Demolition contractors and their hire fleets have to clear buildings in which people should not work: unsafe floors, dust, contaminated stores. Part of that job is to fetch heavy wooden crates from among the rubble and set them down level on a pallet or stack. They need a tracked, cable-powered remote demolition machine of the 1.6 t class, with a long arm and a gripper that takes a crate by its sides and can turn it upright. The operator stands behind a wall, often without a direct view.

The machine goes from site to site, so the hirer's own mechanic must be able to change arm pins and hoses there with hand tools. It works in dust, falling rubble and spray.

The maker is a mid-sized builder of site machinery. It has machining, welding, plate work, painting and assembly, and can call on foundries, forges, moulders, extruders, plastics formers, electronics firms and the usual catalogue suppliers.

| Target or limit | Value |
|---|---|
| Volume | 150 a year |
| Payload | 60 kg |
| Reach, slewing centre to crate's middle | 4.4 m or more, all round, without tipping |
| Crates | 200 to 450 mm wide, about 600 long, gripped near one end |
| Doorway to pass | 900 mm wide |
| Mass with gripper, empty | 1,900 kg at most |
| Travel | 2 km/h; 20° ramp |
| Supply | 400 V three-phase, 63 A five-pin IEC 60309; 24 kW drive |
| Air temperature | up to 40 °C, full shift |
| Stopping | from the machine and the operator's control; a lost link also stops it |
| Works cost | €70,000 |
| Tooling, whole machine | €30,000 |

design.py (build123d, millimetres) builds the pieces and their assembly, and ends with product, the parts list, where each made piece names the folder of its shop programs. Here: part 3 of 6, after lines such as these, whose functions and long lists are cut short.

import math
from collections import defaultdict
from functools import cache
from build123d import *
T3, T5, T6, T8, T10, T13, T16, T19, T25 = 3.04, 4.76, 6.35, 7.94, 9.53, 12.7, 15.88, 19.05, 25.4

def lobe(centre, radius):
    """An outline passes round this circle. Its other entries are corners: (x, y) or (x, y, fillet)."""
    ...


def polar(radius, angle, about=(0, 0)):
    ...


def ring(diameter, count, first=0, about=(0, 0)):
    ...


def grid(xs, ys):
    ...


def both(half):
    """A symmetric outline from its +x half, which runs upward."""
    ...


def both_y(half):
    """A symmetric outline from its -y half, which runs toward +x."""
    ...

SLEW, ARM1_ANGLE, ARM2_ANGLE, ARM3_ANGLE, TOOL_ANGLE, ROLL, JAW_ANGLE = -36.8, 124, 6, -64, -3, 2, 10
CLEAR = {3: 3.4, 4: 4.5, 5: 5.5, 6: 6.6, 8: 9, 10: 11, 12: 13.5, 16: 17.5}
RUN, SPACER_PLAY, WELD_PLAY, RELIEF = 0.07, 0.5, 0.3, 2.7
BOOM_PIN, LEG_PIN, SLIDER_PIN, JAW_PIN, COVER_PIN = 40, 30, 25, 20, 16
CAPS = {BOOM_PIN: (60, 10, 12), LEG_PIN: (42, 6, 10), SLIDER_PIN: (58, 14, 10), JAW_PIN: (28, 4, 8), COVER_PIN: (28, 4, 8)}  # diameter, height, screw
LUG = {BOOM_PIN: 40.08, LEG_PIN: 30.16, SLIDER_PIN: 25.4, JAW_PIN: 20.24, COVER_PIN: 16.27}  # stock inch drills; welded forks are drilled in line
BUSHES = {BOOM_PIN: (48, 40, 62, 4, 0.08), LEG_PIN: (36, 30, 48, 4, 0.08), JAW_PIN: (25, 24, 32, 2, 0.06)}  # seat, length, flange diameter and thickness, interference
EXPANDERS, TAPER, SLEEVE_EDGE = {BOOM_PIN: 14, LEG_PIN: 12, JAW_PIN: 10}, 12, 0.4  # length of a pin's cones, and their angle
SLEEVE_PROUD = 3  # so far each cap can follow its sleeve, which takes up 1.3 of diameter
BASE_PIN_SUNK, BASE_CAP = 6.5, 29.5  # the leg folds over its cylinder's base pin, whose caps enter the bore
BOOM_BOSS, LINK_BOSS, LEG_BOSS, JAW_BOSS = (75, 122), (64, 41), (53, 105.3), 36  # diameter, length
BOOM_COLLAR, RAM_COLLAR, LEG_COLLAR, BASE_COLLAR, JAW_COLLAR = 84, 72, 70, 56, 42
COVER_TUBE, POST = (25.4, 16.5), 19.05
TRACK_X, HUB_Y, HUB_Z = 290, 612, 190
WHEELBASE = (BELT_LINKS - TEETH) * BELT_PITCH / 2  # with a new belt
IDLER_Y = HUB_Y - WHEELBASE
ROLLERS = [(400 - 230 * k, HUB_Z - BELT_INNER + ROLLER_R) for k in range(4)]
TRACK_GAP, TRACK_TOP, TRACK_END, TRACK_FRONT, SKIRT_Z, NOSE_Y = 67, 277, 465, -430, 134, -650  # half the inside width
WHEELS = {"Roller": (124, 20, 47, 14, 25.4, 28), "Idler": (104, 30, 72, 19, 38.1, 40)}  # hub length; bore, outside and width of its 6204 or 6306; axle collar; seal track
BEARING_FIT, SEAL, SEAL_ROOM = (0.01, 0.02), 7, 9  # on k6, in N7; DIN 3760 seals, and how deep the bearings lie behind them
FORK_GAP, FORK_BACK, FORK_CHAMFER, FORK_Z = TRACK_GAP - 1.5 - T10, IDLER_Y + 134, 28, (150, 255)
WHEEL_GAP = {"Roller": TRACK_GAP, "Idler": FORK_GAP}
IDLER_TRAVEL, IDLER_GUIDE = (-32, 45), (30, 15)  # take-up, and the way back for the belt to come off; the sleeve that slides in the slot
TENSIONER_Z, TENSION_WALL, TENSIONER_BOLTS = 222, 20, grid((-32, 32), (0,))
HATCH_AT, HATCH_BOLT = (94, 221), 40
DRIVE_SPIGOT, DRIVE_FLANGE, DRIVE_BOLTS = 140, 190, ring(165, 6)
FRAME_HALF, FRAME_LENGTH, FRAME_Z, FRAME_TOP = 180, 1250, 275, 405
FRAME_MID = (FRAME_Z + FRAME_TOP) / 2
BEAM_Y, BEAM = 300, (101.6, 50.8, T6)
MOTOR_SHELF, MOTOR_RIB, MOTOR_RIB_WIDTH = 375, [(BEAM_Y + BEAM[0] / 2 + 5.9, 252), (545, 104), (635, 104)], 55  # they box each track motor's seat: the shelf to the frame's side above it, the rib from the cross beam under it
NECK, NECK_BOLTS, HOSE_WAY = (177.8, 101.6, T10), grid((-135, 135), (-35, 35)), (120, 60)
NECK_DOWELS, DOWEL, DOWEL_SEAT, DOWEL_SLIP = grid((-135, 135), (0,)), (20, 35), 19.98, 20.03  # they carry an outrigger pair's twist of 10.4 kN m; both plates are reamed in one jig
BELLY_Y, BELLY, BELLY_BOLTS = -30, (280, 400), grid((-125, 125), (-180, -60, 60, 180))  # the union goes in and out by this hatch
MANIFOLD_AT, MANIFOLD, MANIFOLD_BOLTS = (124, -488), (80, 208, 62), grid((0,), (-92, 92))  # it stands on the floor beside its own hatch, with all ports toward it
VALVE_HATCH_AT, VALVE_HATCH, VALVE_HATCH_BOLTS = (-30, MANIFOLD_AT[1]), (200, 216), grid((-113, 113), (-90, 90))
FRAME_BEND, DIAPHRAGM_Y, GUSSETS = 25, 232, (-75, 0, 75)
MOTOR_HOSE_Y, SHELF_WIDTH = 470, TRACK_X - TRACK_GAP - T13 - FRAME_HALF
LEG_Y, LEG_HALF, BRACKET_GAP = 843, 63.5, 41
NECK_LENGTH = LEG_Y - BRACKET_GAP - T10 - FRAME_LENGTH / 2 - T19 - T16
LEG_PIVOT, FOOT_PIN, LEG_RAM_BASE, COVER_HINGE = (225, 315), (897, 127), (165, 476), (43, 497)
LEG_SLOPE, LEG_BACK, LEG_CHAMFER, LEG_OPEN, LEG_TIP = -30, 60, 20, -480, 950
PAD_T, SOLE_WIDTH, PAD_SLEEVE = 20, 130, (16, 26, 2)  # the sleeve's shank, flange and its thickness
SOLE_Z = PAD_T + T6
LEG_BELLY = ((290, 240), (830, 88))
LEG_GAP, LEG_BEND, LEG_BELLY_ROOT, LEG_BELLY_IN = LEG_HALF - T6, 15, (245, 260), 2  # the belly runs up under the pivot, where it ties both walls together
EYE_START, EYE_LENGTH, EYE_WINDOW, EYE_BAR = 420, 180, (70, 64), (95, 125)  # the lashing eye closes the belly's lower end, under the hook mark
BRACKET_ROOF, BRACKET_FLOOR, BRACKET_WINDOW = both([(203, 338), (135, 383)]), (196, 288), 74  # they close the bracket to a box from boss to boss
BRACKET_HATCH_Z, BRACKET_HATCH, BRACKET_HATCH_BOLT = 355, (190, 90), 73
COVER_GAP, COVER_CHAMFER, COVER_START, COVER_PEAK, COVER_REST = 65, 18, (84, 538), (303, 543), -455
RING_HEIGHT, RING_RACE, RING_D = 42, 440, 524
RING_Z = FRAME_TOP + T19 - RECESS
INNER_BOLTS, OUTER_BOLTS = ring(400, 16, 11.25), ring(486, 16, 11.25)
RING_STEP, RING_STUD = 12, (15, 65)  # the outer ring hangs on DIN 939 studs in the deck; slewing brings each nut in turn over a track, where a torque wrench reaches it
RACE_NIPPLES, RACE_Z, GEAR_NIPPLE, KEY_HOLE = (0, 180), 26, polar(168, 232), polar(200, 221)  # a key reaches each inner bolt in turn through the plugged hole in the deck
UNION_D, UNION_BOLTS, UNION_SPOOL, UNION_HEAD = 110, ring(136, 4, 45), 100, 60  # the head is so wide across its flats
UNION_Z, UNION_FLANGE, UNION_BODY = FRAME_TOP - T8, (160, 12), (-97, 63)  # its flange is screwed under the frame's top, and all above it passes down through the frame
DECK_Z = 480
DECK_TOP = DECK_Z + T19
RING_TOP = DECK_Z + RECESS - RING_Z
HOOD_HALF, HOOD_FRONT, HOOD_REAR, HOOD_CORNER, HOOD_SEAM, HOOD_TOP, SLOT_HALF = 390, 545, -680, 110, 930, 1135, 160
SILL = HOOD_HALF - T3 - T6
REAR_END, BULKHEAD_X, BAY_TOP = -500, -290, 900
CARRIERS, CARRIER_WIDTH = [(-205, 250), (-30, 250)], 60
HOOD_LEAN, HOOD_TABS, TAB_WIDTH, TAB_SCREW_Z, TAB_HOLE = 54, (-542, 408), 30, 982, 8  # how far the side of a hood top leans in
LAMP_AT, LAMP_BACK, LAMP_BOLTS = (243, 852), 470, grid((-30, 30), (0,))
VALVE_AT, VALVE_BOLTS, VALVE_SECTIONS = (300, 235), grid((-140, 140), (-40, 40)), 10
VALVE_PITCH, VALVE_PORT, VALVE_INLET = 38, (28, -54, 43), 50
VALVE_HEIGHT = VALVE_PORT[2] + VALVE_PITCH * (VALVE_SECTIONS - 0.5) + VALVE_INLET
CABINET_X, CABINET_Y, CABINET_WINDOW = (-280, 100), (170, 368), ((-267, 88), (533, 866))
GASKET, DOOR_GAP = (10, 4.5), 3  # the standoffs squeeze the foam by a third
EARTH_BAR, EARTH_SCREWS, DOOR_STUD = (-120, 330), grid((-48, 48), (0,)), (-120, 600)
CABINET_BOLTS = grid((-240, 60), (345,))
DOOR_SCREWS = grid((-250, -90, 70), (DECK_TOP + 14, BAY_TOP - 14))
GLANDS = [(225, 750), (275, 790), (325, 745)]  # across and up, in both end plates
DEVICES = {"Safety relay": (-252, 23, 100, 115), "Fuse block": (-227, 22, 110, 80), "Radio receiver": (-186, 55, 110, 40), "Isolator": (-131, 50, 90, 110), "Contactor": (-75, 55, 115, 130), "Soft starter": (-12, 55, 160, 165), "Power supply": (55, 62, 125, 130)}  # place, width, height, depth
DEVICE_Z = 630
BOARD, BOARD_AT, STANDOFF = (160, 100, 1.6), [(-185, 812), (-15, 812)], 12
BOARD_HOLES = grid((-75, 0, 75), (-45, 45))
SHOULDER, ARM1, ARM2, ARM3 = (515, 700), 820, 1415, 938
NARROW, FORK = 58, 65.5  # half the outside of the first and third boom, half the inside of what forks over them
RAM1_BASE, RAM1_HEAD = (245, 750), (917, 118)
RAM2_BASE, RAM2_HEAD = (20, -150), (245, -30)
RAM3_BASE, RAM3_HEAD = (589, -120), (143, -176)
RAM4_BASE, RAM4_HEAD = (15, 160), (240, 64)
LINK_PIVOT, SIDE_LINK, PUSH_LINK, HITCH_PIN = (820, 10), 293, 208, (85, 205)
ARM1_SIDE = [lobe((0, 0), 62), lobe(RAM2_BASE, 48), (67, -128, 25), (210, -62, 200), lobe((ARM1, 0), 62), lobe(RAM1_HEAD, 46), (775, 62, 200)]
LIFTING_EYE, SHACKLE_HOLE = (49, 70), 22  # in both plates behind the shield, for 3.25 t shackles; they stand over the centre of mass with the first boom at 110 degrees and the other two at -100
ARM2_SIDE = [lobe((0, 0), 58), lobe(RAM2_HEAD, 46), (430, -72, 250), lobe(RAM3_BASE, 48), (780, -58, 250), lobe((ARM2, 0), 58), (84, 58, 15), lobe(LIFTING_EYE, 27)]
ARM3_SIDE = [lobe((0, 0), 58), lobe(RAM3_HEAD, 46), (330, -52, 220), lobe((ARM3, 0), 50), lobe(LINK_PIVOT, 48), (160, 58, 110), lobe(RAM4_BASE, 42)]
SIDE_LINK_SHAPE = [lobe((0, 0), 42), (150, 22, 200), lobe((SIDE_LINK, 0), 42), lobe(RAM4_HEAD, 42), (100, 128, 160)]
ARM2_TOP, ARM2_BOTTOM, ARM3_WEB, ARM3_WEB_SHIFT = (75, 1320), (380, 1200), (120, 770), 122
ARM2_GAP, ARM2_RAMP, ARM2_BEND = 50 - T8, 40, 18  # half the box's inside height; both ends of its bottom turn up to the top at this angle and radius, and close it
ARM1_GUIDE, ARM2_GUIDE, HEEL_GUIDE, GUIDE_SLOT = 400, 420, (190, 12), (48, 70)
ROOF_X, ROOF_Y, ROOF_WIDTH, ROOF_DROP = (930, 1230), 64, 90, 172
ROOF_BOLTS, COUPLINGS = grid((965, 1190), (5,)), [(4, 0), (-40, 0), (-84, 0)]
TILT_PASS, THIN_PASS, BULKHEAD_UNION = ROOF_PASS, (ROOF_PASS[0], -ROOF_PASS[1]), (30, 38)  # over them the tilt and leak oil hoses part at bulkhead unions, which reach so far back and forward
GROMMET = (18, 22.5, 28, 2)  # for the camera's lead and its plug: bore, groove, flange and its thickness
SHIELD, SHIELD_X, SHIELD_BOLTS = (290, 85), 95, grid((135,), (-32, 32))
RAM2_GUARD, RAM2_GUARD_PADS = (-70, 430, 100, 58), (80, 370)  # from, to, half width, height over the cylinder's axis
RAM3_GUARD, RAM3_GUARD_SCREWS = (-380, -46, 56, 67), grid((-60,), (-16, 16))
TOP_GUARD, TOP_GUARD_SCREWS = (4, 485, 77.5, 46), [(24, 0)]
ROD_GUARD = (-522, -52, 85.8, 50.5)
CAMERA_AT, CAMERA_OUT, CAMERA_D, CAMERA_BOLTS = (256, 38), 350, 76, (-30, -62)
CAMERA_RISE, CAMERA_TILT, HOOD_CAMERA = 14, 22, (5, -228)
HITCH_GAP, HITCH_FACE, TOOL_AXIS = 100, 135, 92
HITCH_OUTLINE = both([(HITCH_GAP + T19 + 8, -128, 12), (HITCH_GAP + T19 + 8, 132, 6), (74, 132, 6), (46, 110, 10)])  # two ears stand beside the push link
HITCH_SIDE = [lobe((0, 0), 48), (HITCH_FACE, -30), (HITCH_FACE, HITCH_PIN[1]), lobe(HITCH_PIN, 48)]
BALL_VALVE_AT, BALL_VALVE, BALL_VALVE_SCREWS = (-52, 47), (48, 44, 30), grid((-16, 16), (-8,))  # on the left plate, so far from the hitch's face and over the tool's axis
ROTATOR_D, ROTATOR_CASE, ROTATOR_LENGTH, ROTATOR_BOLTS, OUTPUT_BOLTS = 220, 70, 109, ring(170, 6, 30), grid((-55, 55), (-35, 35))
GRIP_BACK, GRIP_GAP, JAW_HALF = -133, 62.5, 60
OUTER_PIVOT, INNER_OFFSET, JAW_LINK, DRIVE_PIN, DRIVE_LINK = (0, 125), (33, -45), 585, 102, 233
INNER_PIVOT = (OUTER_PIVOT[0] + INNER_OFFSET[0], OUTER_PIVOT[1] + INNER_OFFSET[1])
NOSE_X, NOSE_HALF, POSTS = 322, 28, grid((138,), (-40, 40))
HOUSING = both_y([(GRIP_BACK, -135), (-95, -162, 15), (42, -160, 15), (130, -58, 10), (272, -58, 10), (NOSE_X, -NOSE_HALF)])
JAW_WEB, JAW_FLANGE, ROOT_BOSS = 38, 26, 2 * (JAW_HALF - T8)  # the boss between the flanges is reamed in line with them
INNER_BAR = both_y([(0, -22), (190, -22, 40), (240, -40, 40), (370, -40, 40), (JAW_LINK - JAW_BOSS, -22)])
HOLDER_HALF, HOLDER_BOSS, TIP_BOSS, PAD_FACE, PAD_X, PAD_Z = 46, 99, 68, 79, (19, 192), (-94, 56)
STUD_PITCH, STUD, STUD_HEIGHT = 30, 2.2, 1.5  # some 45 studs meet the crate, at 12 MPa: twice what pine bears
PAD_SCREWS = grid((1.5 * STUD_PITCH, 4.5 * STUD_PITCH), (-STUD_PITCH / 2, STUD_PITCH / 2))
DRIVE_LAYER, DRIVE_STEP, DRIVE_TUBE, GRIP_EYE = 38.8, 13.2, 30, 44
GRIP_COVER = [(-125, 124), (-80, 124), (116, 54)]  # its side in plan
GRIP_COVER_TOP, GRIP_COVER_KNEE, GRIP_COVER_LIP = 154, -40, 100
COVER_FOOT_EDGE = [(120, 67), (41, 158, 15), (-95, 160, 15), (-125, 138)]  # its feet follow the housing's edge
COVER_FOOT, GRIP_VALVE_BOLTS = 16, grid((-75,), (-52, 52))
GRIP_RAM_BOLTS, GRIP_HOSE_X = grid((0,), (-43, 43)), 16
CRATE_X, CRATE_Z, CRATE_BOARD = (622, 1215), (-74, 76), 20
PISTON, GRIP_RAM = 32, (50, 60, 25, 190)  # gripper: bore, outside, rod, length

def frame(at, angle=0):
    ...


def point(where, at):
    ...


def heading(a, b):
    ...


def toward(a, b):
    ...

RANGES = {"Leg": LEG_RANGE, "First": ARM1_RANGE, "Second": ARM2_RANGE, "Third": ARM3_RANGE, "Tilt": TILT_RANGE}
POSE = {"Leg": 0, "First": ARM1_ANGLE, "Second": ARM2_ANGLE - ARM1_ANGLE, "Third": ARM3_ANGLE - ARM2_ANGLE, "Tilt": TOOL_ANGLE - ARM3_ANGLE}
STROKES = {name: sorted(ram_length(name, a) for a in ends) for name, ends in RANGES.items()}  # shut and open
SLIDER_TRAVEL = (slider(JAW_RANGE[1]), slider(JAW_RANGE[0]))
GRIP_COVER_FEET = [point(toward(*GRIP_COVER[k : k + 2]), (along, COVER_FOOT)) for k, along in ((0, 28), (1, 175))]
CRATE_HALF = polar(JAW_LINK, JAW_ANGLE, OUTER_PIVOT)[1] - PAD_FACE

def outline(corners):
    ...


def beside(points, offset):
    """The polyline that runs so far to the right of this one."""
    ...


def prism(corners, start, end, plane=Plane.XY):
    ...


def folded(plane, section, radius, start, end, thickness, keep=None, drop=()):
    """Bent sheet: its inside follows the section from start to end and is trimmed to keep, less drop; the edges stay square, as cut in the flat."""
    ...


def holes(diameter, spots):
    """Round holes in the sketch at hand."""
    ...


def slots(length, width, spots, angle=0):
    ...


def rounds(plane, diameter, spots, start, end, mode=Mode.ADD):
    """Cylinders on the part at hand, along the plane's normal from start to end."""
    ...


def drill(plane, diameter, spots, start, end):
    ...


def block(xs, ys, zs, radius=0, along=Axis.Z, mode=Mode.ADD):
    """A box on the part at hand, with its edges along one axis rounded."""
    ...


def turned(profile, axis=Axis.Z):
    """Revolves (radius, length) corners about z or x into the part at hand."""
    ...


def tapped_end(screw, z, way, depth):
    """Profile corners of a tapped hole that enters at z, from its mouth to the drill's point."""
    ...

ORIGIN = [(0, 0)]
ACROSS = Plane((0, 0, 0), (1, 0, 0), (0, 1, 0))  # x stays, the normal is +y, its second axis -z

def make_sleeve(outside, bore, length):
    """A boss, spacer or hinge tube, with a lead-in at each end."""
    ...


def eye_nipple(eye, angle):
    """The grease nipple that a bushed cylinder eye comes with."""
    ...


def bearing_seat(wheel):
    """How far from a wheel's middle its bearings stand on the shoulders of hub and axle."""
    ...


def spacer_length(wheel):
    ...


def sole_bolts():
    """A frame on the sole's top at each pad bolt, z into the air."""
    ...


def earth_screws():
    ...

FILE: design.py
@cache
def make_valve_bank():
    """A foot and end plate, the sections, and the inlet block on top."""
    half, top = VALVE_PITCH / 2, VALVE_HEIGHT - VALVE_INLET
    with BuildPart() as part:
        block((-152, 152), (-55, 55), (0, 12), 6)
        block((-95, 95), (-45, 45), (12, VALVE_PORT[2] - half), 4)
        for k in range(VALVE_SECTIONS):
            z = VALVE_PORT[2] + VALVE_PITCH * k
            block((-70, 70), (-42, 42), (z - half, z + half - 1), 3)
            block((-66, 66), (-38, 38), (z + half - 1, z + half))
            rounds(Plane.YZ, 34, [(0, z)], -122, 122)  # coils
            rounds(ACROSS, 27, grid((-VALVE_PORT[0], VALVE_PORT[0]), (-z,)), VALVE_PORT[1], -42)  # work ports
        block((-80, 80), (-45, 45), (top, VALVE_HEIGHT), 4)
        block((-132, -120), (-19, 19), (28, top), 3)  # wiring rail of the coils
        drill(Plane.XY, CLEAR[10], VALVE_BOLTS, 0, 12)
    return part.part


def device_screws(name):
    x, _, height, _ = DEVICES[name]
    return [(x, DEVICE_Z + s * (height / 2 + 8)) for s in (1, -1)]


def board_screws():
    return [(x + a, z + b) for x, z in BOARD_AT for a, b in BOARD_HOLES]


def cabinet_section():
    (back, front), low, high = (CABINET_Y[0] + T3, CABINET_Y[1] - T3), DECK_TOP + T3, BAY_TOP - T3
    return [(front, low), (back, low), (back, high), (front, high)]


@cache
def make_cabinet_shell():
    back = (-CABINET_Y[0] - T3 - 1, 1 - CABINET_Y[0])
    with BuildPart() as part:
        add(folded(Plane.YZ, cabinet_section(), 4, *CABINET_X, T3))
        drill(Plane.XY, CLEAR[8], CABINET_BOLTS, DECK_TOP - 1, DECK_TOP + 5)
        drill(Plane.XY, CLEAR[6], earth_screws(), DECK_TOP - 1, DECK_TOP + 5)
        drill(Plane.XZ, 5.4, [p for name in DEVICES for p in device_screws(name)], *back)
        drill(Plane.XZ, 4.2, board_screws(), *back)
    return part.part


@cache
def make_cabinet_end():
    a, b, c, d = cabinet_section()
    with BuildPart() as part:
        with BuildSketch():
            add(outline([a, (*b, 4.5), (*c, 4.5), d]))
            holes(32, GLANDS)
        extrude(amount=T5)
    return part.part


def cabinet_window(margin):
    (rear, front), (low, high) = CABINET_WINDOW
    return Pos((rear + front) / 2, (low + high) / 2) * Face.make_rect(front - rear + 2 * margin, high - low + 2 * margin)


@cache
def make_cabinet_front():
    with BuildPart() as part:
        with BuildSketch():
            add(outline([(CABINET_X[0], DECK_TOP), (CABINET_X[1], DECK_TOP), (CABINET_X[1], BAY_TOP), (CABINET_X[0], BAY_TOP)]))
            add(cabinet_window(0), mode=Mode.SUBTRACT)
            holes(8.7, DOOR_SCREWS)
        extrude(amount=T3)
    return part.part


@cache
def make_door_gasket():
    with BuildPart() as part:
        with BuildSketch():
            add(cabinet_window(1 + GASKET[0]))
            add(cabinet_window(1), mode=Mode.SUBTRACT)
        extrude(amount=GASKET[1])
    return part.part


@cache
def make_earth_bar():
    with BuildPart() as part:
        block((-56, 56), (-8, 8), (0, 14), 2)
        drill(Plane.XY, CLEAR[6], EARTH_SCREWS, 0, 14)
    return part.part


@cache
def make_cabinet_door():
    with BuildPart() as part:
        with BuildSketch():
            add(outline([(CABINET_X[0], DECK_TOP + 3, 8), (CABINET_X[1], DECK_TOP + 3, 8), (CABINET_X[1], BAY_TOP - 3, 8), (CABINET_X[0], BAY_TOP - 3, 8)]))
            holes(CLEAR[6], DOOR_SCREWS)
            holes(6, [DOOR_STUD])
        extrude(amount=T3)
    return part.part


@cache
def make_device(name):
    """Switchgear on its mounting foot, with a row of terminals at each end."""
    _, width, height, depth = DEVICES[name]
    with BuildPart() as part:
        block((-width / 2, width / 2), (-height / 2 - 15, height / 2 + 15), (0, 5), 3)
        block((-width / 2, width / 2), (-height / 2, height / 2), (5, depth * 0.7))
        block((-width / 2, width / 2), (-height / 4, height / 4), (depth * 0.7, depth))
        drill(Plane.XY, CLEAR[4], grid((0,), (-height / 2 - 8, height / 2 + 8)), 0, 5)
        drill(Plane.XY, width / 5, grid((-width / 3.5, 0, width / 3.5), (-height * 0.38, height * 0.38)), depth * 0.7 - 6, depth)
    return part.part


@cache
def make_valve_board():
    with BuildPart() as part:
        with BuildSketch():
            Rectangle(*BOARD[:2])
            holes(3.2, BOARD_HOLES)
        extrude(amount=BOARD[2])
    return part.part


@cache
def make_standoff(d, outside, length):
    with BuildPart() as part:
        with BuildSketch():
            Circle(outside / 2)
            holes(d, ORIGIN)
        extrude(amount=length)
    return part.part


# ---- Booms
def boom_plate(corners, thickness, bosses, pins, taps=(), boss=BOOM_BOSS, eyes=()):
    with BuildPart() as part:
        with BuildSketch():
            add(outline(corners))
            if bosses:
                holes(boss[0] + WELD_PLAY, bosses)
            holes(LUG[BOOM_PIN], pins)
            if taps:
                holes(8, taps)
            if eyes:
                holes(SHACKLE_HOLE, eyes)
        extrude(amount=thickness)
    return part.part


def camera_frame():
    """On the third boom's right plate: x forward and y up, as the boom hangs."""
    return frame(CAMERA_AT, -ARM3_ANGLE)


@cache
def make_first_boom_plate():
    return boom_plate(ARM1_SIDE, T13, [(0, 0), (ARM1, 0)], [RAM2_BASE, RAM1_HEAD])


@cache
def make_second_boom_plate():
    return boom_plate(ARM2_SIDE, T13, [], [(0, 0), (ARM2, 0), RAM2_HEAD, RAM3_BASE], ROOF_BOLTS, eyes=[LIFTING_EYE])


@cache
def make_third_boom_plate():
    return boom_plate(ARM3_SIDE, T10, [(0, 0), (ARM3, 0), LINK_PIVOT], [RAM3_HEAD, RAM4_BASE], [point(camera_frame(), (x, 0)) for x in CAMERA_BOLTS])


@cache
def make_side_link():
    return boom_plate(SIDE_LINK_SHAPE, T13, [RAM4_HEAD], [(0, 0), (SIDE_LINK, 0)], boss=LINK_BOSS)


@cache
def make_hitch_plate():
    valve = frame((HITCH_FACE + T19, TOOL_AXIS)) * frame(BALL_VALVE_AT)
    return boom_plate(HITCH_SIDE, T19, [], [(0, 0), HITCH_PIN], [point(valve, p) for p in BALL_VALVE_SCREWS])


@cache
def make_second_boom_top():
    with BuildPart() as part:
        with BuildSketch():
            add(outline(both_y([(ARM2_TOP[0], -FORK), (ARM2_TOP[1], -FORK)])))
            holes(8, SHIELD_BOLTS)
        extrude(amount=T8)
    return part.part


@cache
def make_second_boom_bottom():
    """Its ends are cut square, and leave a groove under the top for the weld."""
    (start, end), run = ARM2_BOTTOM, 2 * ARM2_GAP / math.tan(math.radians(ARM2_RAMP))
    section = [(start - run, ARM2_GAP), (start, -ARM2_GAP), (end, -ARM2_GAP), (end + run, ARM2_GAP)]
    with BuildPart() as part:
        add(folded(Plane.XZ, section, ARM2_BEND, -FORK, FORK, T8))
    return part.part


@cache
def make_shield():
    """The plate that stands across the second boom's heel; its foot lies on y = 0."""
    width, height = SHIELD
    keep = prism(both([(FORK - 4, -5), (FORK - 4, 26), (width / 2, 26), (width / 2, height + 16, 8)]), 0, 300, Plane((0, 0, 0), (0, 0, -1), (1, 0, 0)))
    with BuildPart() as part:
        add(folded(Plane.XY, [(SHIELD_X + 62, T5), (SHIELD_X, T5), (SHIELD_X, 200)], 10, -200, 200, T5, keep))
        drill(ACROSS, CLEAR[8], SHIELD_BOLTS, -1, 10)
    return part.part


@cache
def make_hose_guide():
    """Stands on a boom's side, along +x."""
    across, high = GUIDE_SLOT
    with BuildPart() as part:
        with BuildSketch():
            add(outline(both_y([(0, -high / 2 - 10), (across + 42, -high / 2 - 10, 16)])))
            with Locations((30 + across / 2, 0)):
                RectangleRounded(across, high, 10, mode=Mode.SUBTRACT)
        extrude(amount=T10)
    return part.part


@cache
def make_coupling_roof():
    with BuildPart() as part:
        add(folded(Plane.XY, [(ROOF_X[1], ROOF_Y), (ROOF_X[0], ROOF_Y), (ROOF_X[0], ROOF_Y - ROOF_DROP)], 10, -ROOF_WIDTH / 2, ROOF_WIDTH / 2, T5))
        drill(Plane.YZ, 22.5, [*COUPLINGS, TILT_PASS, THIN_PASS], ROOF_X[0] - 10, ROOF_X[0] + 1)
    return part.part


@cache
def make_grommet():
    """The plate's face lies on z = 0."""
    (bore, groove, flange), lip = (d / 2 for d in GROMMET[:3]), GROMMET[3]
    with BuildPart() as part:
        turned([(bore, -T5 - lip), (groove + 1, -T5 - lip), (flange, -T5), (groove, -T5), (groove, 0), (flange, 0), (groove + 1, lip), (bore, lip)])
    return part.part


@cache
def make_roof_foot():
    with BuildPart() as part:
        with BuildSketch():
            add(outline([(ROOF_X[0] - T5, -45, 8), (ROOF_X[1], -18, 8), (ROOF_X[1], ROOF_Y + T5), (ROOF_X[0] - T5, ROOF_Y + T5, 10 + T5)]))
            holes(CLEAR[8], ROOF_BOLTS)
        extrude(amount=T5)
    return part.part

@cache
def make_quick_coupling():
    """ISO 16028 flat-face coupling with an M22 bulkhead thread."""
    with BuildPart() as part:
        turned([(5, -22), (11, -22), (11, 0), (15, 0), (15, 22), (19, 22), (19, 58), (16, 62), (13, 62), (13, 85), (5, 85)])
        add(prism(ring(38, 6), 0, 12))
        drill(Plane.XY, 10, ORIGIN, -22, 85)
    return part.part


def guard(sizes, thickness, depth, keep=None, way=1):
    """A channel over a cylinder."""
    start, end, half, height = sizes
    half -= thickness
    return folded(Plane.YZ, [(-way * depth, -half), (way * height, -half), (way * height, half), (-way * depth, half)], 1.5 * thickness + 2, start - 50, end + 120, thickness, keep or Solid.make_box(end - start, 400, 400, Plane((start, -200, -200))))


@cache
def make_front_guard():
    with BuildPart() as part:
        add(guard(RAM2_GUARD, T5, 5, None, -1))
        drill(ACROSS, CLEAR[8], grid(RAM2_GUARD_PADS, (0,)), -100, 0)
    return part.part


@cache
def make_belly_guard():
    """Travels under the third cylinder's rod."""
    with BuildPart() as part:
        add(guard(RAM3_GUARD, T3, -30, None, -1))
        drill(ACROSS, CLEAR[8], RAM3_GUARD_SCREWS, -100, 0)
    return part.part


@cache
def make_top_guard():
    start, end, _, height = TOP_GUARD
    with BuildPart() as part:
        add(guard(TOP_GUARD, T3, 60, prism([lobe((0, 0), 30), (end, -30, 10), (end, 80), (start, 80), (start, 30)], -100, 100)))
        drill(Plane.XY, BOOM_PIN + 0.6, ORIGIN, -100, 100)
        drill(ACROSS, CLEAR[8], TOP_GUARD_SCREWS, height - 1, height + 10)
        block((start - 5, start + 6), (height - 1, height + 10), (-22, 22), mode=Mode.SUBTRACT)
    return part.part


@cache
def make_rod_guard():
    start, end, _, _ = ROD_GUARD
    with BuildPart() as part:
        add(guard(ROD_GUARD, T5, 60, prism([(start, -33, 10), lobe((0, 0), 33), (end, 33), (end, 80), (start, 80)], -100, 100)))
        drill(Plane.XY, CLEAR[12], ORIGIN, -100, 100)
    return part.part


@cache
def make_push_channel():
    eyes = [Solid.make_cylinder(BOOM_BOSS[0] / 2 + 0.1, 200, Plane((x, 0, -100))) for x in (0, PUSH_LINK)]
    with BuildPart() as part:
        add(folded(Plane.YZ, [(-26, -34), (20, -34), (20, 34), (-26, 34)], 10, 0, PUSH_LINK, T6, None, eyes))
    return part.part


@cache
def make_camera_arm():
    reach = CAMERA_OUT - NARROW - CAMERA_D / 2 - 7
    with BuildPart() as part:
        add(folded(ACROSS, [(CAMERA_BOLTS[1] - 16, -T8), (T8 / -2, -T8), (T8 / -2, -reach)], 12, -20, 20, T8))
        drill(Plane.XY, CLEAR[8], grid(CAMERA_BOLTS, (0,)), -1, 10)
    return part.part


@cache
def make_camera_foot():
    """Lies on the right hood top, under its two screws."""
    (rear, y), (front, _) = CARRIERS
    x, middle = HOOD_CAMERA
    with BuildPart() as part:
        with BuildSketch():
            add(outline([lobe((rear, -y), 14), (x + 15, -y - 14, 8), (x + 15, middle + 20, 8), (x - 15, middle + 20, 8), (front - 30, 14 - y, 20)]))
            holes(CLEAR[6], [(rear, -y), (front, -y)])
        extrude(amount=T3)
    return part.part


@cache
def make_camera_ring():
    r = CAMERA_D / 2 + 0.1
    with BuildPart() as part:
        turned([(r + 0.6, -11), (r + 6, -11), (r + 6.9, -10), (r + 6.9, 10), (r + 6, 11), (r + 0.6, 11), (r, 10.4), (r, -10.4)])
        drill(Plane.YZ, 6, ORIGIN, -r - 8, 0)
    return part.part


@cache
def make_camera():
    r = CAMERA_D / 2
    with BuildPart() as part:
        turned([(0, -36), (r - 6, -36, 6), (r, -22), (r, 11), (r + 2, 11), (r + 2, 15), (r - 8, 30, 10), (11, 32), (11, 44), (0, 44)])
    return part.part


@cache
def make_camera_window():
    with BuildPart() as part:
        rounds(Plane.XY, 24, ORIGIN, -37.5, -36)
    return part.part


# ---- Hitch and rotator
@cache
def make_hitch_face():
    with BuildPart() as part:
        with BuildSketch():
            add(outline(HITCH_OUTLINE))
            holes(CLEAR[12], ROTATOR_BOLTS)
            holes(50, ORIGIN)
        extrude(amount=T19)
    return part.part


@cache
def make_ball_valve():
    """Lies on z = 0, with its lever toward +y."""
    width, height, thick = BALL_VALVE
    with BuildPart() as part:
        block((-width / 2, width / 2), (-height / 2, height / 2), (0, thick), 4)
        rounds(Plane.XY, 14, [(0, 8)], thick, thick + 12)
        block((-6, 6), (8, 66), (thick + 6, thick + 10), 4)
        drill(Plane.XY, CLEAR[8], BALL_VALVE_SCREWS, 0, thick)
    return part.part


@cache
def make_rotator_case():
    """Worm slew drive with its orbital motor on the left; its back lies on x = 0."""
    worm = [(46, 128)]
    with BuildPart() as part:
        turned([(0, 0), (ROTATOR_D / 2, 0), (ROTATOR_D / 2, ROTATOR_CASE - 6), (ROTATOR_D / 2 - 6, ROTATOR_CASE), (60.05, ROTATOR_CASE), (60.05, 25), (0, 25)], Axis.X)
        rounds(ACROSS, 84, worm, -95, 135)
        rounds(ACROSS, 74, worm, 135, 205)
        rounds(ACROSS, 90, worm, 205, 266)
        rounds(ACROSS, 13, ring(66, 7, 0, worm[0]), 266, 273)
        block((22, 70), (145, 195), (-95, -72), 4)
        drill(Plane.YZ, 12, ROTATOR_BOLTS, 0, 24)
    return part.part


@cache
def make_rotator_output():
    with BuildPart() as part:
        turned([(0, 25.5), (60, 25.5), (60, ROTATOR_CASE + 0.5), (78, ROTATOR_CASE + 0.5), (78, ROTATOR_LENGTH), (0, ROTATOR_LENGTH)], Axis.X)
        drill(Plane.YZ, 12, OUTPUT_BOLTS, ROTATOR_LENGTH - 24, ROTATOR_LENGTH)
    return part.part


# ---- Gripper
@cache
def make_housing_plate():
    mirrored = lambda spots: [(x, s * y) for x, y in spots for s in (1, -1)]
    a, b = SLIDER_TRAVEL
    with BuildPart() as part:
        with BuildSketch():
            add(outline(HOUSING))
            holes(LUG[JAW_PIN], mirrored([OUTER_PIVOT, INNER_PIVOT]))
            slots(b - a + SLIDER_PIN + 2, SLIDER_PIN + 0.4, [((a + b) / 2, 0)])
            holes(CLEAR[8], POSTS)
            holes(8, mirrored(GRIP_COVER_FEET) + GRIP_VALVE_BOLTS)
            slots(70, 30, [(GRIP_HOSE_X, 0)], 90)  # hose way
        extrude(amount=T10)
    return part.part


@cache
def make_housing_back():
    with BuildPart() as part:
        with BuildSketch():
            RectangleRounded(280, 2 * (GRIP_GAP + T10) + 14, 10)
            holes(CLEAR[12], OUTPUT_BOLTS)
            holes(8, GRIP_RAM_BOLTS)
        extrude(amount=T19)
    return part.part


@cache
def make_housing_post():
    half = [(POST / 2, GRIP_GAP - 0.8), (POST / 2 - 0.8, GRIP_GAP), *tapped_end(8, GRIP_GAP, -1, 16)]
    with BuildPart() as part:
        turned([*[(r, -z) for r, z in reversed(half)], *half])
    return part.part


@cache
def make_grip_barrel():
    """Flange-mounted on x = 0."""
    bore, outside, rod, length = GRIP_RAM
    gland = length - 35
    floor = gland - PISTON - SLIDER_TRAVEL[1] + SLIDER_TRAVEL[0]
    with BuildPart() as part:
        block((0, 14), (-32, 32), (-55, 55), 10, Axis.X)
        turned([(0, 14), (outside / 2, 14), (outside / 2, length), (rod / 2 + 0.05, length), (rod / 2 + 0.05, gland), (bore / 2, gland), (bore / 2, floor), (0, floor)], Axis.X)
        block((floor, gland + 8), (-24, 24), (bore / 2 + 1, 35), 4)  # port block
        drill(Plane.YZ, CLEAR[8], GRIP_RAM_BOLTS, 0, 14)
    return part.part


@cache
def make_grip_rod():
    bore, _, rod, length = GRIP_RAM
    face = GRIP_BACK + length - 35 - SLIDER_TRAVEL[1]
    high = DRIVE_LAYER - DRIVE_STEP - 0.5
    with BuildPart() as part:
        turned([(0, face - PISTON), (bore / 2 - 0.05, face - PISTON), (bore / 2 - 0.05, face), (rod / 2, face), (rod / 2, -15), (0, -15)], Axis.X)
        rounds(Plane.XY, GRIP_EYE, ORIGIN, -high, high)
        eye_nipple(GRIP_EYE, 70)
        drill(Plane.XY, SLIDER_PIN, ORIGIN, -high, high)
    return part.part


@cache
def make_outer_link():
    half = JAW_HALF - T8
    plan = [(-28, -JAW_FLANGE, 24), (JAW_LINK + 28, -JAW_FLANGE, 24), (JAW_LINK + 28, 60), (-28, 60)]
    with BuildPart() as part:
        add(folded(Plane.YZ, [(-40, -half), (JAW_WEB - T8, -half), (JAW_WEB - T8, half), (-40, half)], 12, -50, JAW_LINK + 50, T8, prism(plan, -100, 100)))
        drill(Plane.XY, BUSHES[JAW_PIN][0], ORIGIN, -100, 100)
        drill(Plane.XY, LUG[JAW_PIN], [(DRIVE_PIN, 0), (JAW_LINK, 0)], -100, 100)
        with BuildSketch(ACROSS):
            with Locations((DRIVE_PIN + 75, 0)):
                RectangleRounded(70, 36, 10)
        extrude(amount=50, mode=Mode.SUBTRACT)
    return part.part


@cache
def make_inner_bar():
    with BuildPart() as part:
        with BuildSketch():
            add(outline(INNER_BAR))
        extrude(amount=T13 / 2, both=True)
    return part.part


@cache
def make_drive_tube():
    """A nipple on +x greases the pin, and along it both drive links"""
    with BuildPart() as part:
        add(make_sleeve(DRIVE_TUBE, JAW_PIN + SPACER_PLAY, 2 * DRIVE_LAYER - DRIVE_STEP))
        drill(Plane.YZ, 6, ORIGIN, 0, DRIVE_TUBE)
    return part.part


@cache
def make_drive_link():
    """From the pin in the outer link to the slider pin; it bows forward."""
    with BuildPart() as part:
        with BuildSketch():
            add(outline([lobe((0, 0), 20), (DRIVE_LINK / 2, 6, 290), lobe((DRIVE_LINK, 0), 24), (DRIVE_LINK / 2, 52, 330)]))
            holes(LUG[JAW_PIN], ORIGIN)
            holes(LUG[SLIDER_PIN], [(DRIVE_LINK, 0)])
        extrude(amount=T13)
    return part.part


@cache
def make_holder_plate():
    back = T8 + T6 - PAD_FACE
    with BuildPart() as part:
        with BuildSketch():
            add(outline([(PAD_X[0] - 7, back), (150, back), (150, back + 10), (62, -14, 90), lobe((0, 0), 25)]))
            holes(JAW_BOSS + WELD_PLAY, ORIGIN)
            holes(LUG[JAW_PIN], [INNER_OFFSET])
        extrude(amount=T10)
    return part.part


@cache
def make_pad_back():
    with BuildPart() as part:
        with BuildSketch():
            add(outline(both_y([(PAD_X[0] - 9, -HOLDER_HALF, 3), (156, -HOLDER_HALF, 3)])))
            holes(6, PAD_SCREWS)
        extrude(amount=T6)
    return part.part


def pad_blank(side, top=0):
    with BuildPart() as part:
        with BuildSketch(Plane.XY.offset(-T8)):
            add(outline([(x, side * z, 8) for x, z in zip((*PAD_X, *reversed(PAD_X)), (PAD_Z[0], PAD_Z[0], PAD_Z[1], PAD_Z[1]))]))
        extrude(amount=T8 + top)
    return part.part


@cache
def make_grip_pad(side):
    step = STUD_PITCH / 2
    columns, rows = (range(math.ceil(low / step), math.ceil(high / step)) for low, high in (PAD_X, PAD_Z))
    with BuildPart() as part:
        add(pad_blank(side, -STUD_HEIGHT))
        with BuildSketch():
            with Locations(*[(step * i, side * step * j) for i, j in grid(columns, rows) if (i + j) % 2]):
                Rectangle(STUD, STUD, rotation=45)
        extrude(amount=-STUD_HEIGHT)
        with Locations(*[(x, y, -STUD_HEIGHT) for x, y in PAD_SCREWS]):
            CounterSinkHole(CLEAR[6] / 2, 1.12 * 6, counter_sink_angle=90)
    return part.part


def grip_cover_profile(inset):
    return beside([(GRIP_COVER[0][0], GRIP_COVER_TOP), (GRIP_COVER_KNEE, GRIP_COVER_TOP), (GRIP_COVER[2][0], GRIP_COVER_LIP), (GRIP_COVER[2][0], GRIP_GAP + T10)], inset)


@cache
def make_grip_cover_roof():
    rear, bend, front = beside(GRIP_COVER, T3 + 0.1)
    plan = both_y([(rear[0] - 5, -rear[1]), (bend[0], -bend[1], 6), polar(8, -heading(bend, front), (front[0], -front[1]))])
    with BuildPart() as part:
        add(folded(Plane.XZ, grip_cover_profile(T3), 6, -200, 200, T3, prism(plan, 0, 200)))
    return part.part


@cache
def make_grip_cover_side_left():
    a, b, c, d = grip_cover_profile(0)
    notch = Solid.make_cylinder(JAW_COLLAR / 2 + 3, 18, Plane((*INNER_PIVOT, GRIP_GAP + T10 - 1)))
    with BuildPart() as part:
        add(folded(Plane.XY, beside(GRIP_COVER, T3), 6, GRIP_GAP + T10, 200, T3, prism([(a[0] - 9, 0), (d[0], 0), (*c, 9), (*b, 9), (a[0] - 9, a[1])], -200, 0, Plane.XZ), [notch]))
    return part.part


@cache
def make_grip_cover_side_right():
    return mirror(make_grip_cover_side_left(), Plane.XZ)


@cache
def make_cover_foot():
    """A flange along the cover's side, cut out round the collars of both pivots."""
    room = JAW_COLLAR / 2 + 5
    with BuildPart() as part:
        with BuildSketch():
            add(outline([*GRIP_COVER, *COVER_FOOT_EDGE]))
            add(outline([lobe(p, room) for p in (OUTER_PIVOT, (OUTER_PIVOT[0], INNER_PIVOT[1]), INNER_PIVOT)]), mode=Mode.SUBTRACT)
            holes(CLEAR[8], GRIP_COVER_FEET)
        extrude(amount=T3)
    return part.part


@cache
def make_grip_valve():
    with BuildPart() as part:
        block((-30, 30), (-64, 64), (0, 12), 4)
        block((-30, 30), (-40, 40), (12, 58), 4)
        rounds(Plane.YZ, 24, grid((-20, 20), (34,)), 30, 52)
        drill(Plane.XY, CLEAR[8], [(0, y) for _, y in GRIP_VALVE_BOLTS], 0, 12)
    return part.part


@cache
def make_crate():
    """The load: a nailed crate with set-in ends and a lid of three boards."""
    (rear, front), (low, high), t = CRATE_X, CRATE_Z, CRATE_BOARD
    with BuildPart() as part:
        block(CRATE_X, (-CRATE_HALF, CRATE_HALF), CRATE_Z)
        for xs in ((rear, rear + 4), (front - 4, front)):
            block(xs, (t + 4 - CRATE_HALF, CRATE_HALF - t - 4), (low + t - 3, high), mode=Mode.SUBTRACT)
        for ys, thick in (((-CRATE_HALF - 4, -92), 15), ((-90, -8), 15), ((-6, CRATE_HALF), 20)):
            block((rear - 4, front + 3), ys, (high, high + thick), 2, Axis.X)
        block((rear + 40, front - 10), (-4, 34), (high + 20, high + 27), 2, Axis.X)
    return part.part


# ---- Where each copy goes, on which body, how it is joined and when it is fitted; bolts are class 10.9, and every screw without a lock nut gets thread locker
PLACES, BODIES, JOINS, JOINTS, LOOPS = defaultdict(list), defaultdict(list), [], [], []
WORLD, FLIP, UPRIGHT = Location(), Rot(180, 0, 0), Rot(-90, 0, 0)
SIDES = {1: "left", -1: "right"}


def place(name, body, *spots):
    """Notes copies of a piece on a body, and gives their names."""
    names = [f"{name}-{len(PLACES[name]) + k + 1}" for k in range(len(spots))]
    PLACES[name] += spots
    BODIES[body] += names
    return names


def spot(where, x=0, y=0, z=0):
    return [round(v, 3) for v in (where * Pos(x, y, z)).position]


def way(where, x, y, z):
    return [round(v, 6) for v in ((where * Pos(x, y, z)).position - where.position).normalized()]


def facing(where, at, z, side=1):
    """At that place and height, with its z toward the side's."""
    return where * Pos(*at, z) * (WORLD if side > 0 else FLIP)


def layer(where, z, thickness, side):
    """For a plate that begins at z on the one side, or at -z on the other."""
    return where * Pos(0, 0, z if side > 0 else -z - thickness)


def square(where, x):
    """A plane across x: its axes are y, z and x."""
    return where * Plane.YZ.offset(x).location


def put(names, where=None, toward=(0, 0, 1), travel=400):
    return {"put": names} if where is None else {"put": names, "from": way(where, *toward), "travel": travel}


def group(name, steps, where, toward=(0, 0, 1), travel=800):
    return [{"group": name, "steps": steps}, put(["@" + name], where, toward, travel)]


def fit(name, body, spots, travel=60):
    """Places parts that go in along their own z, and gives the step."""
    return put(place(name, body, *spots), spots[0], travel=travel)


def round_corner(step, where, *moves):
    """The same step, with more straight moves on the way out."""
    return {"put": step["put"], "path": [[step["travel"] * v for v in step["from"]], *[spot(Location(where.position).inverse() * where, *m) for m in moves]]}


def screws(name, body, where, spots, z, side=1):
    return fit(name, body, [facing(where, at, z, side) for at in spots], int(name.split("x")[-1]) + 6)


def join(kind, first, *others):
    JOINS.extend([a, b, kind] for a in first for names in others for b in names)


def welded(name, body, at, to, where, toward=(0, 0, 1), travel=150):
    """One piece, MAG-welded to those before it; gives its name and its step."""
    names = place(name, body, at)
    join("weld", names, *to)
    return names, put(names, where, toward, travel)


def bushes(d, body, seat, where, at, half):
    """A flanged bush pressed into each end of a seat."""
    steps = [fit(f"Bush {d}", body, [facing(where, at, s * half, s)], BUSHES[d][1] + 5) for s in (1, -1)]
    join("press", seat, *[step["put"] for step in steps])
    return steps


def nipple(body, at, outside):
    """On the +x side of a boss or eye that lies at this frame."""
    return fit("Grease nipple", body, [square(at, outside / 2)], 15)


def greased(pin, body, boss, at, outside, length):
    """The bushes and the nipple of a boss that lies at this frame."""
    return [*bushes(pin, body, boss, at, (0, 0), length / 2), nipple(body, at, outside)]


def nuts(name, body, where, spots, z, side=1):
    return fit(name, body, [facing(where, at, z, side) for at in spots], 18)


def nearest(name, body, at):
    """The copy of that piece, on that body, which lies next to the frame."""
    gaps = {f"{name}-{k + 1}": (other.position - at.position).length for k, other in enumerate(PLACES[name])}
    return [min((copy for copy in gaps if copy in BODIES[body]), key=gaps.get)]


def pinned(name, body, ear, where, at, side=1):
    """A pin from one side; on each end, screw and cap then wedge a sleeve between its cone and the ear. A headed pin takes one cap and screw."""
    d, length = PINS[name]
    cap, screw, high = {"Ram base pin": ("Sunk cap", "Sunk screw M10x25", 7), "Slider pin": ("Pin cap 25", "Button screw M10x30", 14), "Cover pin": ("Pin cap 20", "Bolt M8x20", 4)}.get(name) or (f"Pin cap {d}", {40: "Bolt M12x30", 30: "Bolt M10x25", 20: "Bolt M8x20"}[d], CAPS[d][1])
    at = facing(where, at, 0, side)
    steps = [put(place(name, body, at), at, (0, 0, -1), length + 5)]
    if d not in EXPANDERS:
        return [*steps, fit(cap, body, [at * Pos(0, 0, length / 2)], 15), screws(screw, body, at, ORIGIN, length / 2 + high)]
    face = length / 2 + SLEEVE_PROUD
    for end in (at, at * FLIP):
        seat = end * Pos(0, 0, length / 2)
        sleeve = fit(f"Expander sleeve {d}", body, [seat], 18)
        join("press", nearest(ear, body, seat), sleeve["put"])  # a taper fit, which grips all round once the screw is tight
        steps += [sleeve, fit(cap, body, [end * Pos(0, 0, face)], 15), screws(screw, body, end, ORIGIN, face + high)]
    return steps


def hinge(name, on, moves, where, at=(0, 0), **more):
    JOINTS.append({"name": name, "type": "hinge", "on": on, "moves": moves, "at": spot(where, *at), "axis": way(where, 0, 0, 1), **more})


def loop(a, b, where, at):
    LOOPS.append({"between": [a, b], "at": spot(where, *at), "axis": way(where, 0, 0, 1)})


def span(name):
    return [a - POSE[name] for a in RANGES[name]]


def ram(kind, name, base_body, head_body, where, base, head):
    """A cylinder between two pins: gives its two copies, and the frames of barrel and rod."""
    length = math.dist(base, head)
    at = where * toward(base, head)
    names = place(f"{kind} barrel", f"{name} barrel", at) + place(f"{kind} rod", f"{name} rod", at * Pos(length, 0))
    hinge(f"{name} swing", base_body, f"{name} barrel", at)
    JOINTS.append({"name": f"{name} stroke", "type": "slide", "on": f"{name} barrel", "moves": f"{name} rod", "at": spot(at, length), "axis": way(at, 1, 0, 0), "range": [round(v - length, 2) for v in STROKES[kind]]})
    loop(f"{name} rod", head_body, where, head)
    return names, at, at * Pos(length, 0)


def camera(body, at, turn=0):
    """A camera goes into its ring, and a set screw holds it."""
    parts = place("Camera", body, at) + place("Camera window", body, *[at * Pos(*polar(14, turn + k)) for k in (0, 180)])
    return [put(parts, at, travel=80), screws("Set screw M6x8", body, square(at, 0), ORIGIN, -CAMERA_D / 2 - 8, -1)]


def drive(joint, by, rated, peak, speed):
    """A cylinder's rated torque is no more than it gives where its load is greatest; the peak is on its longest lever."""
    DRIVES.append({"joint": joint, "by": by, "rated": rated, "peak": peak, "speed": speed, "brake": True})


PINS = {
    "Shoulder pin": (BOOM_PIN, 2 * (FORK + T25)), "Narrow pin": (BOOM_PIN, 2 * (NARROW + T13)), "Link pin": (BOOM_PIN, 2 * (FORK + T13)), "Hitch pin": (BOOM_PIN, 2 * (HITCH_GAP + T19)),
    "Leg pin": (LEG_PIN, 2 * (LEG_HALF + T10)), "Ram base pin": (LEG_PIN, 2 * (BRACKET_GAP + T10 - BASE_PIN_SUNK)), "Cover pin": (COVER_PIN, 2 * (COVER_GAP + T3)),
    "Housing pin": (JAW_PIN, 2 * (GRIP_GAP + T10)), "Jaw pin": (JAW_PIN, 2 * JAW_HALF), "Holder pin": (JAW_PIN, 2 * HOLDER_HALF), "Slider pin": (SLIDER_PIN, 2 * (GRIP_GAP + T10) + 1),
}
DRIVES, COUPLES, FOLLOWERS, ORDER = [], [], [], []

# Lower frame and track frames: one weldment
shell = place("Frame shell", "carrier", WORLD)
ORDER += [put(shell)] + [welded("Diaphragm", "carrier", Plane.XZ.offset(y).location, [shell], WORLD, (0, 0, -1))[1] for y in (-DIAPHRAGM_Y, DIAPHRAGM_Y)]
floor, step = welded("Frame floor", "carrier", Pos(0, 0, FRAME_Z), [shell], WORLD, (0, 0, -1))
ORDER.append(step)
ENDS = [Plane((0, -s * FRAME_LENGTH / 2, FRAME_MID), (1, 0, 0), (0, -s, 0)).location for s in (1, -1)]
frame_ends = [welded("Frame end", "carrier", at, [shell, floor], at) for at in ENDS]
ORDER += [step for _, step in frame_ends]
TURRET = Rot(0, 0, SLEW - 90)
seat, step = welded("Ring seat", "carrier", TURRET * Pos(0, 0, FRAME_TOP), [shell], WORLD)
ORDER += [step] + [welded("Seat gusset", "carrier", at * Plane.XZ.offset(y).location, [shell, seat], at, (1, 0, 0))[1] for at in (WORLD, Rot(0, 0, 180)) for y in GUSSETS]
beams = []
for y in (-BEAM_Y, BEAM_Y):
    names, step = welded("Cross beam", "carrier", square(Pos(0, y, FRAME_Z - BEAM[1] / 2), 0), [floor], WORLD, (0, 0, -1))
    beams += names
    ORDER.append(step)
TRACKS = {s: square(WORLD, s * TRACK_X) for s in SIDES}
for s, at in TRACKS.items():
    plate, first = welded("Track plate", "carrier", layer(at, TRACK_GAP, T13, -s), [beams], at, (0, 0, s))
    wall, second = welded("Tension wall", "carrier", Plane((s * TRACK_X, TENSION_WALL + T13, TENSIONER_Z), (1, 0, 0), (0, -1, 0)).location, [plate], at, (0, 0, s))
    ORDER += [first, second, welded(f"Track skirt {SIDES[s]}", "carrier", at, [plate, wall], at, (0, 0, s), 200)[1]]
    shelf = Pos(s * (FRAME_HALF + SHELF_WIDTH / 2), FRAME_LENGTH / 2, FRAME_Z) * Rot(0, 0, -90)
    ORDER += [welded("Motor shelf", "carrier", shelf, [plate, shell], WORLD, (0, 1, 0), 500)[1], welded("Motor rib", "carrier", layer(at, TRACK_GAP + T13, MOTOR_RIB_WIDTH, -s), [plate, beams[1:]], WORLD, (0, 1, -1), 250)[1]]


def wheel(kind, body, hub, steps, at):
    """Two bearings and the axle go into a wheel; it is packed with grease and closed by spacers and seals."""
    length, bearing = WHEELS[kind][0], {"Roller": "Bearing", "Idler": "Idler bearing"}[kind]
    shaft = place(f"{kind} axle", "carrier", at)
    for s in (1, -1):
        seat = facing(at, (0, 0), s * bearing_seat(kind), s)
        outer, inner = place(f"{bearing} outer ring", body, seat), place(f"{bearing} inner ring", "carrier", seat)
        join("press", hub, outer)
        join("press", shaft, inner)
        steps += [put(outer + inner, seat, travel=50)] + ([put(shaft, at, (0, 0, -1), 150)] if s > 0 else [])
    for s in (1, -1):
        seal = fit(f"{kind} seal", body, [facing(at, (0, 0), s * (length / 2 - SEAL - 1), s)], 30)
        join("press", hub, seal["put"])
        steps += [fit(f"{kind} spacer", "carrier", [facing(at, (0, 0), s * (WHEEL_GAP[kind] - spacer_length(kind) / 2), s)], 30), seal]
    hinge(body, "carrier", body, at)
    return steps


for s, at in TRACKS.items():
    side = SIDES[s]
    for k, roller in enumerate(ROLLERS):
        body, centre = f"{side} roller {k + 1}", at * Pos(*roller)
        hub = place("Roller", body, centre)
        ORDER += group(body, wheel("Roller", body, hub, [put(hub)], centre), WORLD, (0, 0, -1), 130)
        ORDER += [screws("Bolt M10x25", "carrier", at, [roller], s * (TRACK_GAP + T8), s), screws("Bolt M10x30", "carrier", at, [roller], -s * (TRACK_GAP + T13), -s)]
    body, centre = f"{side} idler", at * Pos(IDLER_Y, HUB_Z)
    hub = place("Idler hub", body, centre)
    disc, step = welded("Idler disc", body, centre, [hub], at)
    idler = group(body, wheel("Idler", body, hub, [put(hub), step], centre), at, (-1, 0, 0), 400)
    tension = at * Pos(TENSION_WALL, TENSIONER_Z)
    fork = [put(place("Tensioner", "carrier", tension)), put(place("Idler fork", "carrier", at), at, (-1, 0, 0), 100), screws("Bolt M16x35", "carrier", square(at, FORK_BACK), [(TENSIONER_Z, 0)], 0, -1)]
    ORDER += group(f"{side} tensioner", fork, at, (-1, 0, 0), 800)
    ORDER += [screws("Cap screw M10x30", "carrier", square(tension, T13), [(y, x) for x, y in TENSIONER_BOLTS], 0), *idler]
    for z in (1, -1):
        ORDER += [fit("Idler guide", "carrier", [facing(centre, (0, 0), z * (FORK_GAP + T10 + IDLER_GUIDE[1] / 2), z)], 20), screws("Bolt M10x30", "carrier", centre, ORIGIN, z * (FORK_GAP + T10 + IDLER_GUIDE[1]), z)]
    hatch = facing(at, HATCH_AT, s * (TRACK_GAP + T8), s)
    ORDER += [fit("Track hatch", "carrier", [hatch]), screws("Bolt M8x12", "carrier", hatch, grid((-HATCH_BOLT, HATCH_BOLT), (0,)), T3)]
    body, centre = f"{side} sprocket", facing(at, (HUB_Y, HUB_Z), 0, s)
    motor = place("Travel motor", "carrier", centre) + place("Travel hub", body, centre)
    sprocket = place("Sprocket", body, centre)
    ORDER += [put(motor, centre, travel=300), round_corner(fit("Bolt M10x30", "carrier", [facing(centre, p, -TRACK_GAP - T13, -1) for p in DRIVE_BOLTS], 150), WORLD, (0, 0, -270)), put(sprocket, centre, travel=120), screws("Cap screw M10x45", body, centre, DRIVE_BOLTS, T25 / 2)]
    belt = place("Track belt", "carrier", at * Pos(HUB_Y - WHEELBASE / 2, HUB_Z))
    ORDER.append({"put": belt, "in_place": "wound"})  # the endless belt is levered on with the idler run back, and travels with its sprocket
    hinge(f"{side} track", "carrier", body, at, (HUB_Y, HUB_Z))
    COUPLES.append({"follows": f"{side} idler", "drive": f"{side} track", "between": disc + sprocket, "belt": belt[0]})
    drive(f"{side} track", motor, 900, 1000, 315)  # 400 cm3 at 16 MPa; 2.5 km/h

# Outriggers: each pair is built on its bracket and bolted to an end of the frame
LEGS = {}
for end, flange_at, (frame_end, _) in zip(("front", "rear"), ENDS, frame_ends):
    ORDER.append(fit("Dowel", "carrier", [flange_at * Pos(*p) for p in NECK_DOWELS], 25))
    join("press", frame_end, ORDER[-1]["put"])
    out = 1 if end == "front" else -1
    middle = Plane((0, -out * LEG_Y, 0), (out, 0, 0), (0, -out, 0)).location
    pairs = lambda p: [p, (-p[0], p[1])]
    inner = place("Bracket inner plate", "carrier", layer(middle, BRACKET_GAP, T10, -1))
    steps, tubes = [put(inner)], []
    for name, at in [("Leg boss", p) for p in pairs(LEG_PIVOT)] + [("Cover tube", p) for p in pairs(COVER_HINGE)]:
        names, step = welded(name, "carrier", middle * frame(at, -90), [inner], middle)
        tubes.append(names)
        steps.append(step)
    roof, first = welded("Bracket roof", "carrier", middle, [inner], middle)
    floor, second = welded("Bracket floor", "carrier", middle * Pos(-BRACKET_FLOOR[0], BRACKET_FLOOR[1]) * UPRIGHT, [inner], middle)
    outer = place("Bracket outer plate", "carrier", layer(middle, BRACKET_GAP, T10, 1))
    join("weld", outer, *tubes, roof, floor)
    collars = {z: [welded("Base collar", "carrier", facing(middle, p, z * BRACKET_GAP, -z), [plate], middle, (0, 0, -z))[1] for p in pairs(LEG_RAM_BASE)] for z, plate in ((-1, inner), (1, outer))}
    steps += [first, second, *collars[-1], *group(f"{end} outer plate", [put(outer), *collars[1]], middle, travel=150)]
    neck, step = welded("Neck tube", "carrier", flange_at * Pos(0, 0, T19 + T16 + NECK_LENGTH / 2), [inner], middle, (0, 0, -1))
    steps += [step, welded("Neck flange", "carrier", flange_at * Pos(0, 0, T19), [neck], middle, (0, 0, -1))[1]]
    for boss, at in zip(tubes, pairs(LEG_PIVOT)):
        steps += greased(LEG_PIN, "carrier", boss, middle * frame(at, -90), *LEG_BOSS)
    for hand, at in (("a", middle), ("b", middle * Rot(0, 180, 0))):
        s = 1 if way(at, 1, 0, 0)[0] > 0 else -1
        leg = f"{end} {SIDES[s]} leg"
        LEGS[leg] = at
        cylinder, barrel, _ = ram("Leg", leg, "carrier", leg, at, LEG_RAM_BASE, FOOT_PIN)
        steps += [put(cylinder, barrel, (0, 1, 0), 200), *pinned("Ram base pin", "carrier", "Base collar", at, LEG_RAM_BASE, s)]
        shell = place("Leg shell", leg, at)
        under = at * toward(*LEG_BELLY) * Pos(EYE_START, LEG_BELLY_IN) * UPRIGHT
        tip, step = welded("Leg tip", leg, square(at, LEG_TIP - T5) * Rot(0, 0, -90), [shell], at, (1, 0, 0))
        belly, second = welded("Leg belly", leg, at, [shell], under, (0, 0, -1))
        build = [put(shell), step, second, welded("Lashing eye", leg, under, [shell, belly], under, (0, 0, -1))[1], welded("Sole", leg, at, [shell, tip], at, (0, -1, 0))[1]]
        build += [welded("Leg collar", leg, facing(at, p, z * LEG_HALF, z), [shell], at, (0, 0, z))[1] for p in (LEG_PIVOT, FOOT_PIN) for z in (1, -1)]
        build.append(put(place("Foot pad", leg, at), at, (0, -1, 0), 100))
        for bolts in (sole_bolts()[:2], sole_bolts()[2:]):
            build += [fit(name, leg, [facing(at * b, (0, 0), z, -1) for b in bolts], 45) for name, z in (("Pad sleeve", -T6), ("Button screw M10x40", -SOLE_Z - PAD_SLEEVE[2]))]
            build.append(fit("Lock nut M10", leg, [at * b for b in bolts], 15))
        steps += group(leg, build, barrel, (1, 0, 0), 900) + pinned("Leg pin", leg, "Leg collar", at, LEG_PIVOT, s) + pinned("Leg pin", leg, "Leg collar", at, FOOT_PIN, s)
        roof = place(f"Cover roof {hand}", f"{leg} cover", at)
        nose, step = welded(f"Cover nose {hand}", f"{leg} cover", at, [roof], at, (1, 0, 0))
        steps += group(f"{leg} cover", [put(roof), step], at, (0, 1, 0), 250) + pinned("Cover pin", f"{leg} cover", None, at, COVER_HINGE, s)
        hinge(leg, "carrier", leg, at, LEG_PIVOT, range=span("Leg"))
        hinge(f"{leg} cover", "carrier", f"{leg} cover", at, COVER_HINGE, range=[-5, 85])  # it lies on the leg by its weight
        FOLLOWERS.append({"joint": f"{leg} cover", "between": nose + shell, "toward": -1})
        drive(leg, cylinder, 7800, 11000, 25)  # 66 kN after friction, on 120 mm as it stands and up to 172
    hatch = middle * Pos(0, BRACKET_HATCH_Z, BRACKET_GAP + T10)
    steps += [fit("Bracket hatch", "carrier", [hatch]), screws("Bolt M10x16", "carrier", hatch, pairs((BRACKET_HATCH_BOLT, 0)), T3)]
    ORDER += group(f"{end} outriggers", steps, middle, travel=400) + [screws("Bolt M16x35", "carrier", flange_at, NECK_BOLTS, T19 + T16)]

manifold, hatch = Pos(*MANIFOLD_AT, FRAME_Z + T8), Pos(*VALVE_HATCH_AT, FRAME_Z) * FLIP
ORDER += [round_corner(put(place("Leg manifold", "carrier", manifold), WORLD, (-1, 0, 0), MANIFOLD_AT[0] - VALVE_HATCH_AT[0]), WORLD, (0, 0, -250)), screws("Bolt M8x20", "carrier", manifold, MANIFOLD_BOLTS, -T8, -1)]
ORDER += [fit("Valve hatch", "carrier", [hatch], 200), screws("Bolt M8x12", "carrier", hatch, VALVE_HATCH_BOLTS, T5)]

# Slew joint and turret frame
race = TURRET * Pos(0, 0, RING_Z)
gear = place("Slew inner ring", "carrier", race)
ORDER += [put(gear + place("Slew outer ring", "turret", race), WORLD, travel=250), screws("Cap screw M12x55", "carrier", race, INNER_BOLTS, RING_HEIGHT)]
ORDER += [nipple("turret", race * Pos(0, 0, RACE_Z) * Rot(0, 0, angle), RING_D) for angle in RACE_NIPPLES]
hinge("slew", "carrier", "turret", race)
BOOM, DECK_FACE = TURRET * Rot(90, 0, 0), TURRET * Pos(0, 0, DECK_TOP)
deck = place("Deck", "turret", TURRET * Pos(0, 0, DECK_Z))

TABS = {s: [TURRET * frame((x, 0), 90 - 90 * s) for x in HOOD_TABS] for s in SIDES}
steps, cheeks, walls = [put(deck), welded("Deck rim", "turret", DECK_FACE, [deck], WORLD)[1]], [], []
for s in SIDES:
    names, step = welded("Cheek", "turret", layer(BOOM, FORK, T25, -s), [deck], WORLD, travel=350)
    cheeks += names
    steps += [step, welded("Deck rib", "turret", layer(BOOM, FORK + T25, T13, -s), [deck, names], WORLD, travel=350)[1]]
steps.append(welded("Cheek tie", "turret", BOOM * frame((483, DECK_TOP), 90) * UPRIGHT, [deck, cheeks], TURRET, (1, 0, 0))[1])
for s in SIDES:
    wall, step = welded("Slot wall", "turret", layer(BOOM, SLOT_HALF, T5, -s), [deck], WORLD, travel=500)
    walls += wall
    lamp = square(TURRET, LAMP_BACK) * frame((s * LAMP_AT[0], LAMP_AT[1]), 90 - 90 * s)
    slats, third = welded(f"Lamp guard {SIDES[s]}", "turret", TURRET, [wall], TURRET, (1, s, 0))
    steps += [step, welded("Lamp plate", "turret", lamp * Pos(0, 0, -T5), [wall], TURRET, (0, s, 0))[1], third, welded("Hood tab", "turret", TABS[s][1], [slats], WORLD)[1]]
steps.append(welded("Bulkhead", "turret", square(TURRET, BULKHEAD_X), [deck, walls], TURRET, (-1, 0, 0))[1])
rear, step = welded("Rear panel", "turret", TURRET, [deck], TURRET, (-1, 0, 0), 250)
steps += [step] + [welded("Sill", "turret", layer(BOOM, SILL, T6, -s), [deck, rear], TURRET, (0, s, 0))[1] for s in SIDES] + [welded("Hood tab", "turret", TABS[s][0], [rear], WORLD)[1] for s in SIDES]
steps.append(fit("Ring stud", "turret", [facing(race, p, RING_TOP + RING_STUD[0], -1) for p in OUTER_BOLTS], 25))
ORDER += group("turret frame", steps, WORLD, travel=300) + [round_corner(nuts("Nut M12", "turret", race, [p], RING_STEP, -1), TURRET, (*p, 0)) for p in OUTER_BOLTS]
union, belly = Pos(0, 0, UNION_Z), Pos(0, BELLY_Y, FRAME_Z - T5)
spool, seal = place("Union spool", "turret", TURRET * union), fit("Union seal", "turret", [DECK_FACE * Pos(0, 0, T10)], 170)
join("press", spool, seal["put"])
ORDER += [put(place("Union body", "carrier", union) + spool, WORLD, (0, 0, -1), 400), screws("Cap screw M8x20", "carrier", union, UNION_BOLTS, -UNION_FLANGE[1], -1), seal]
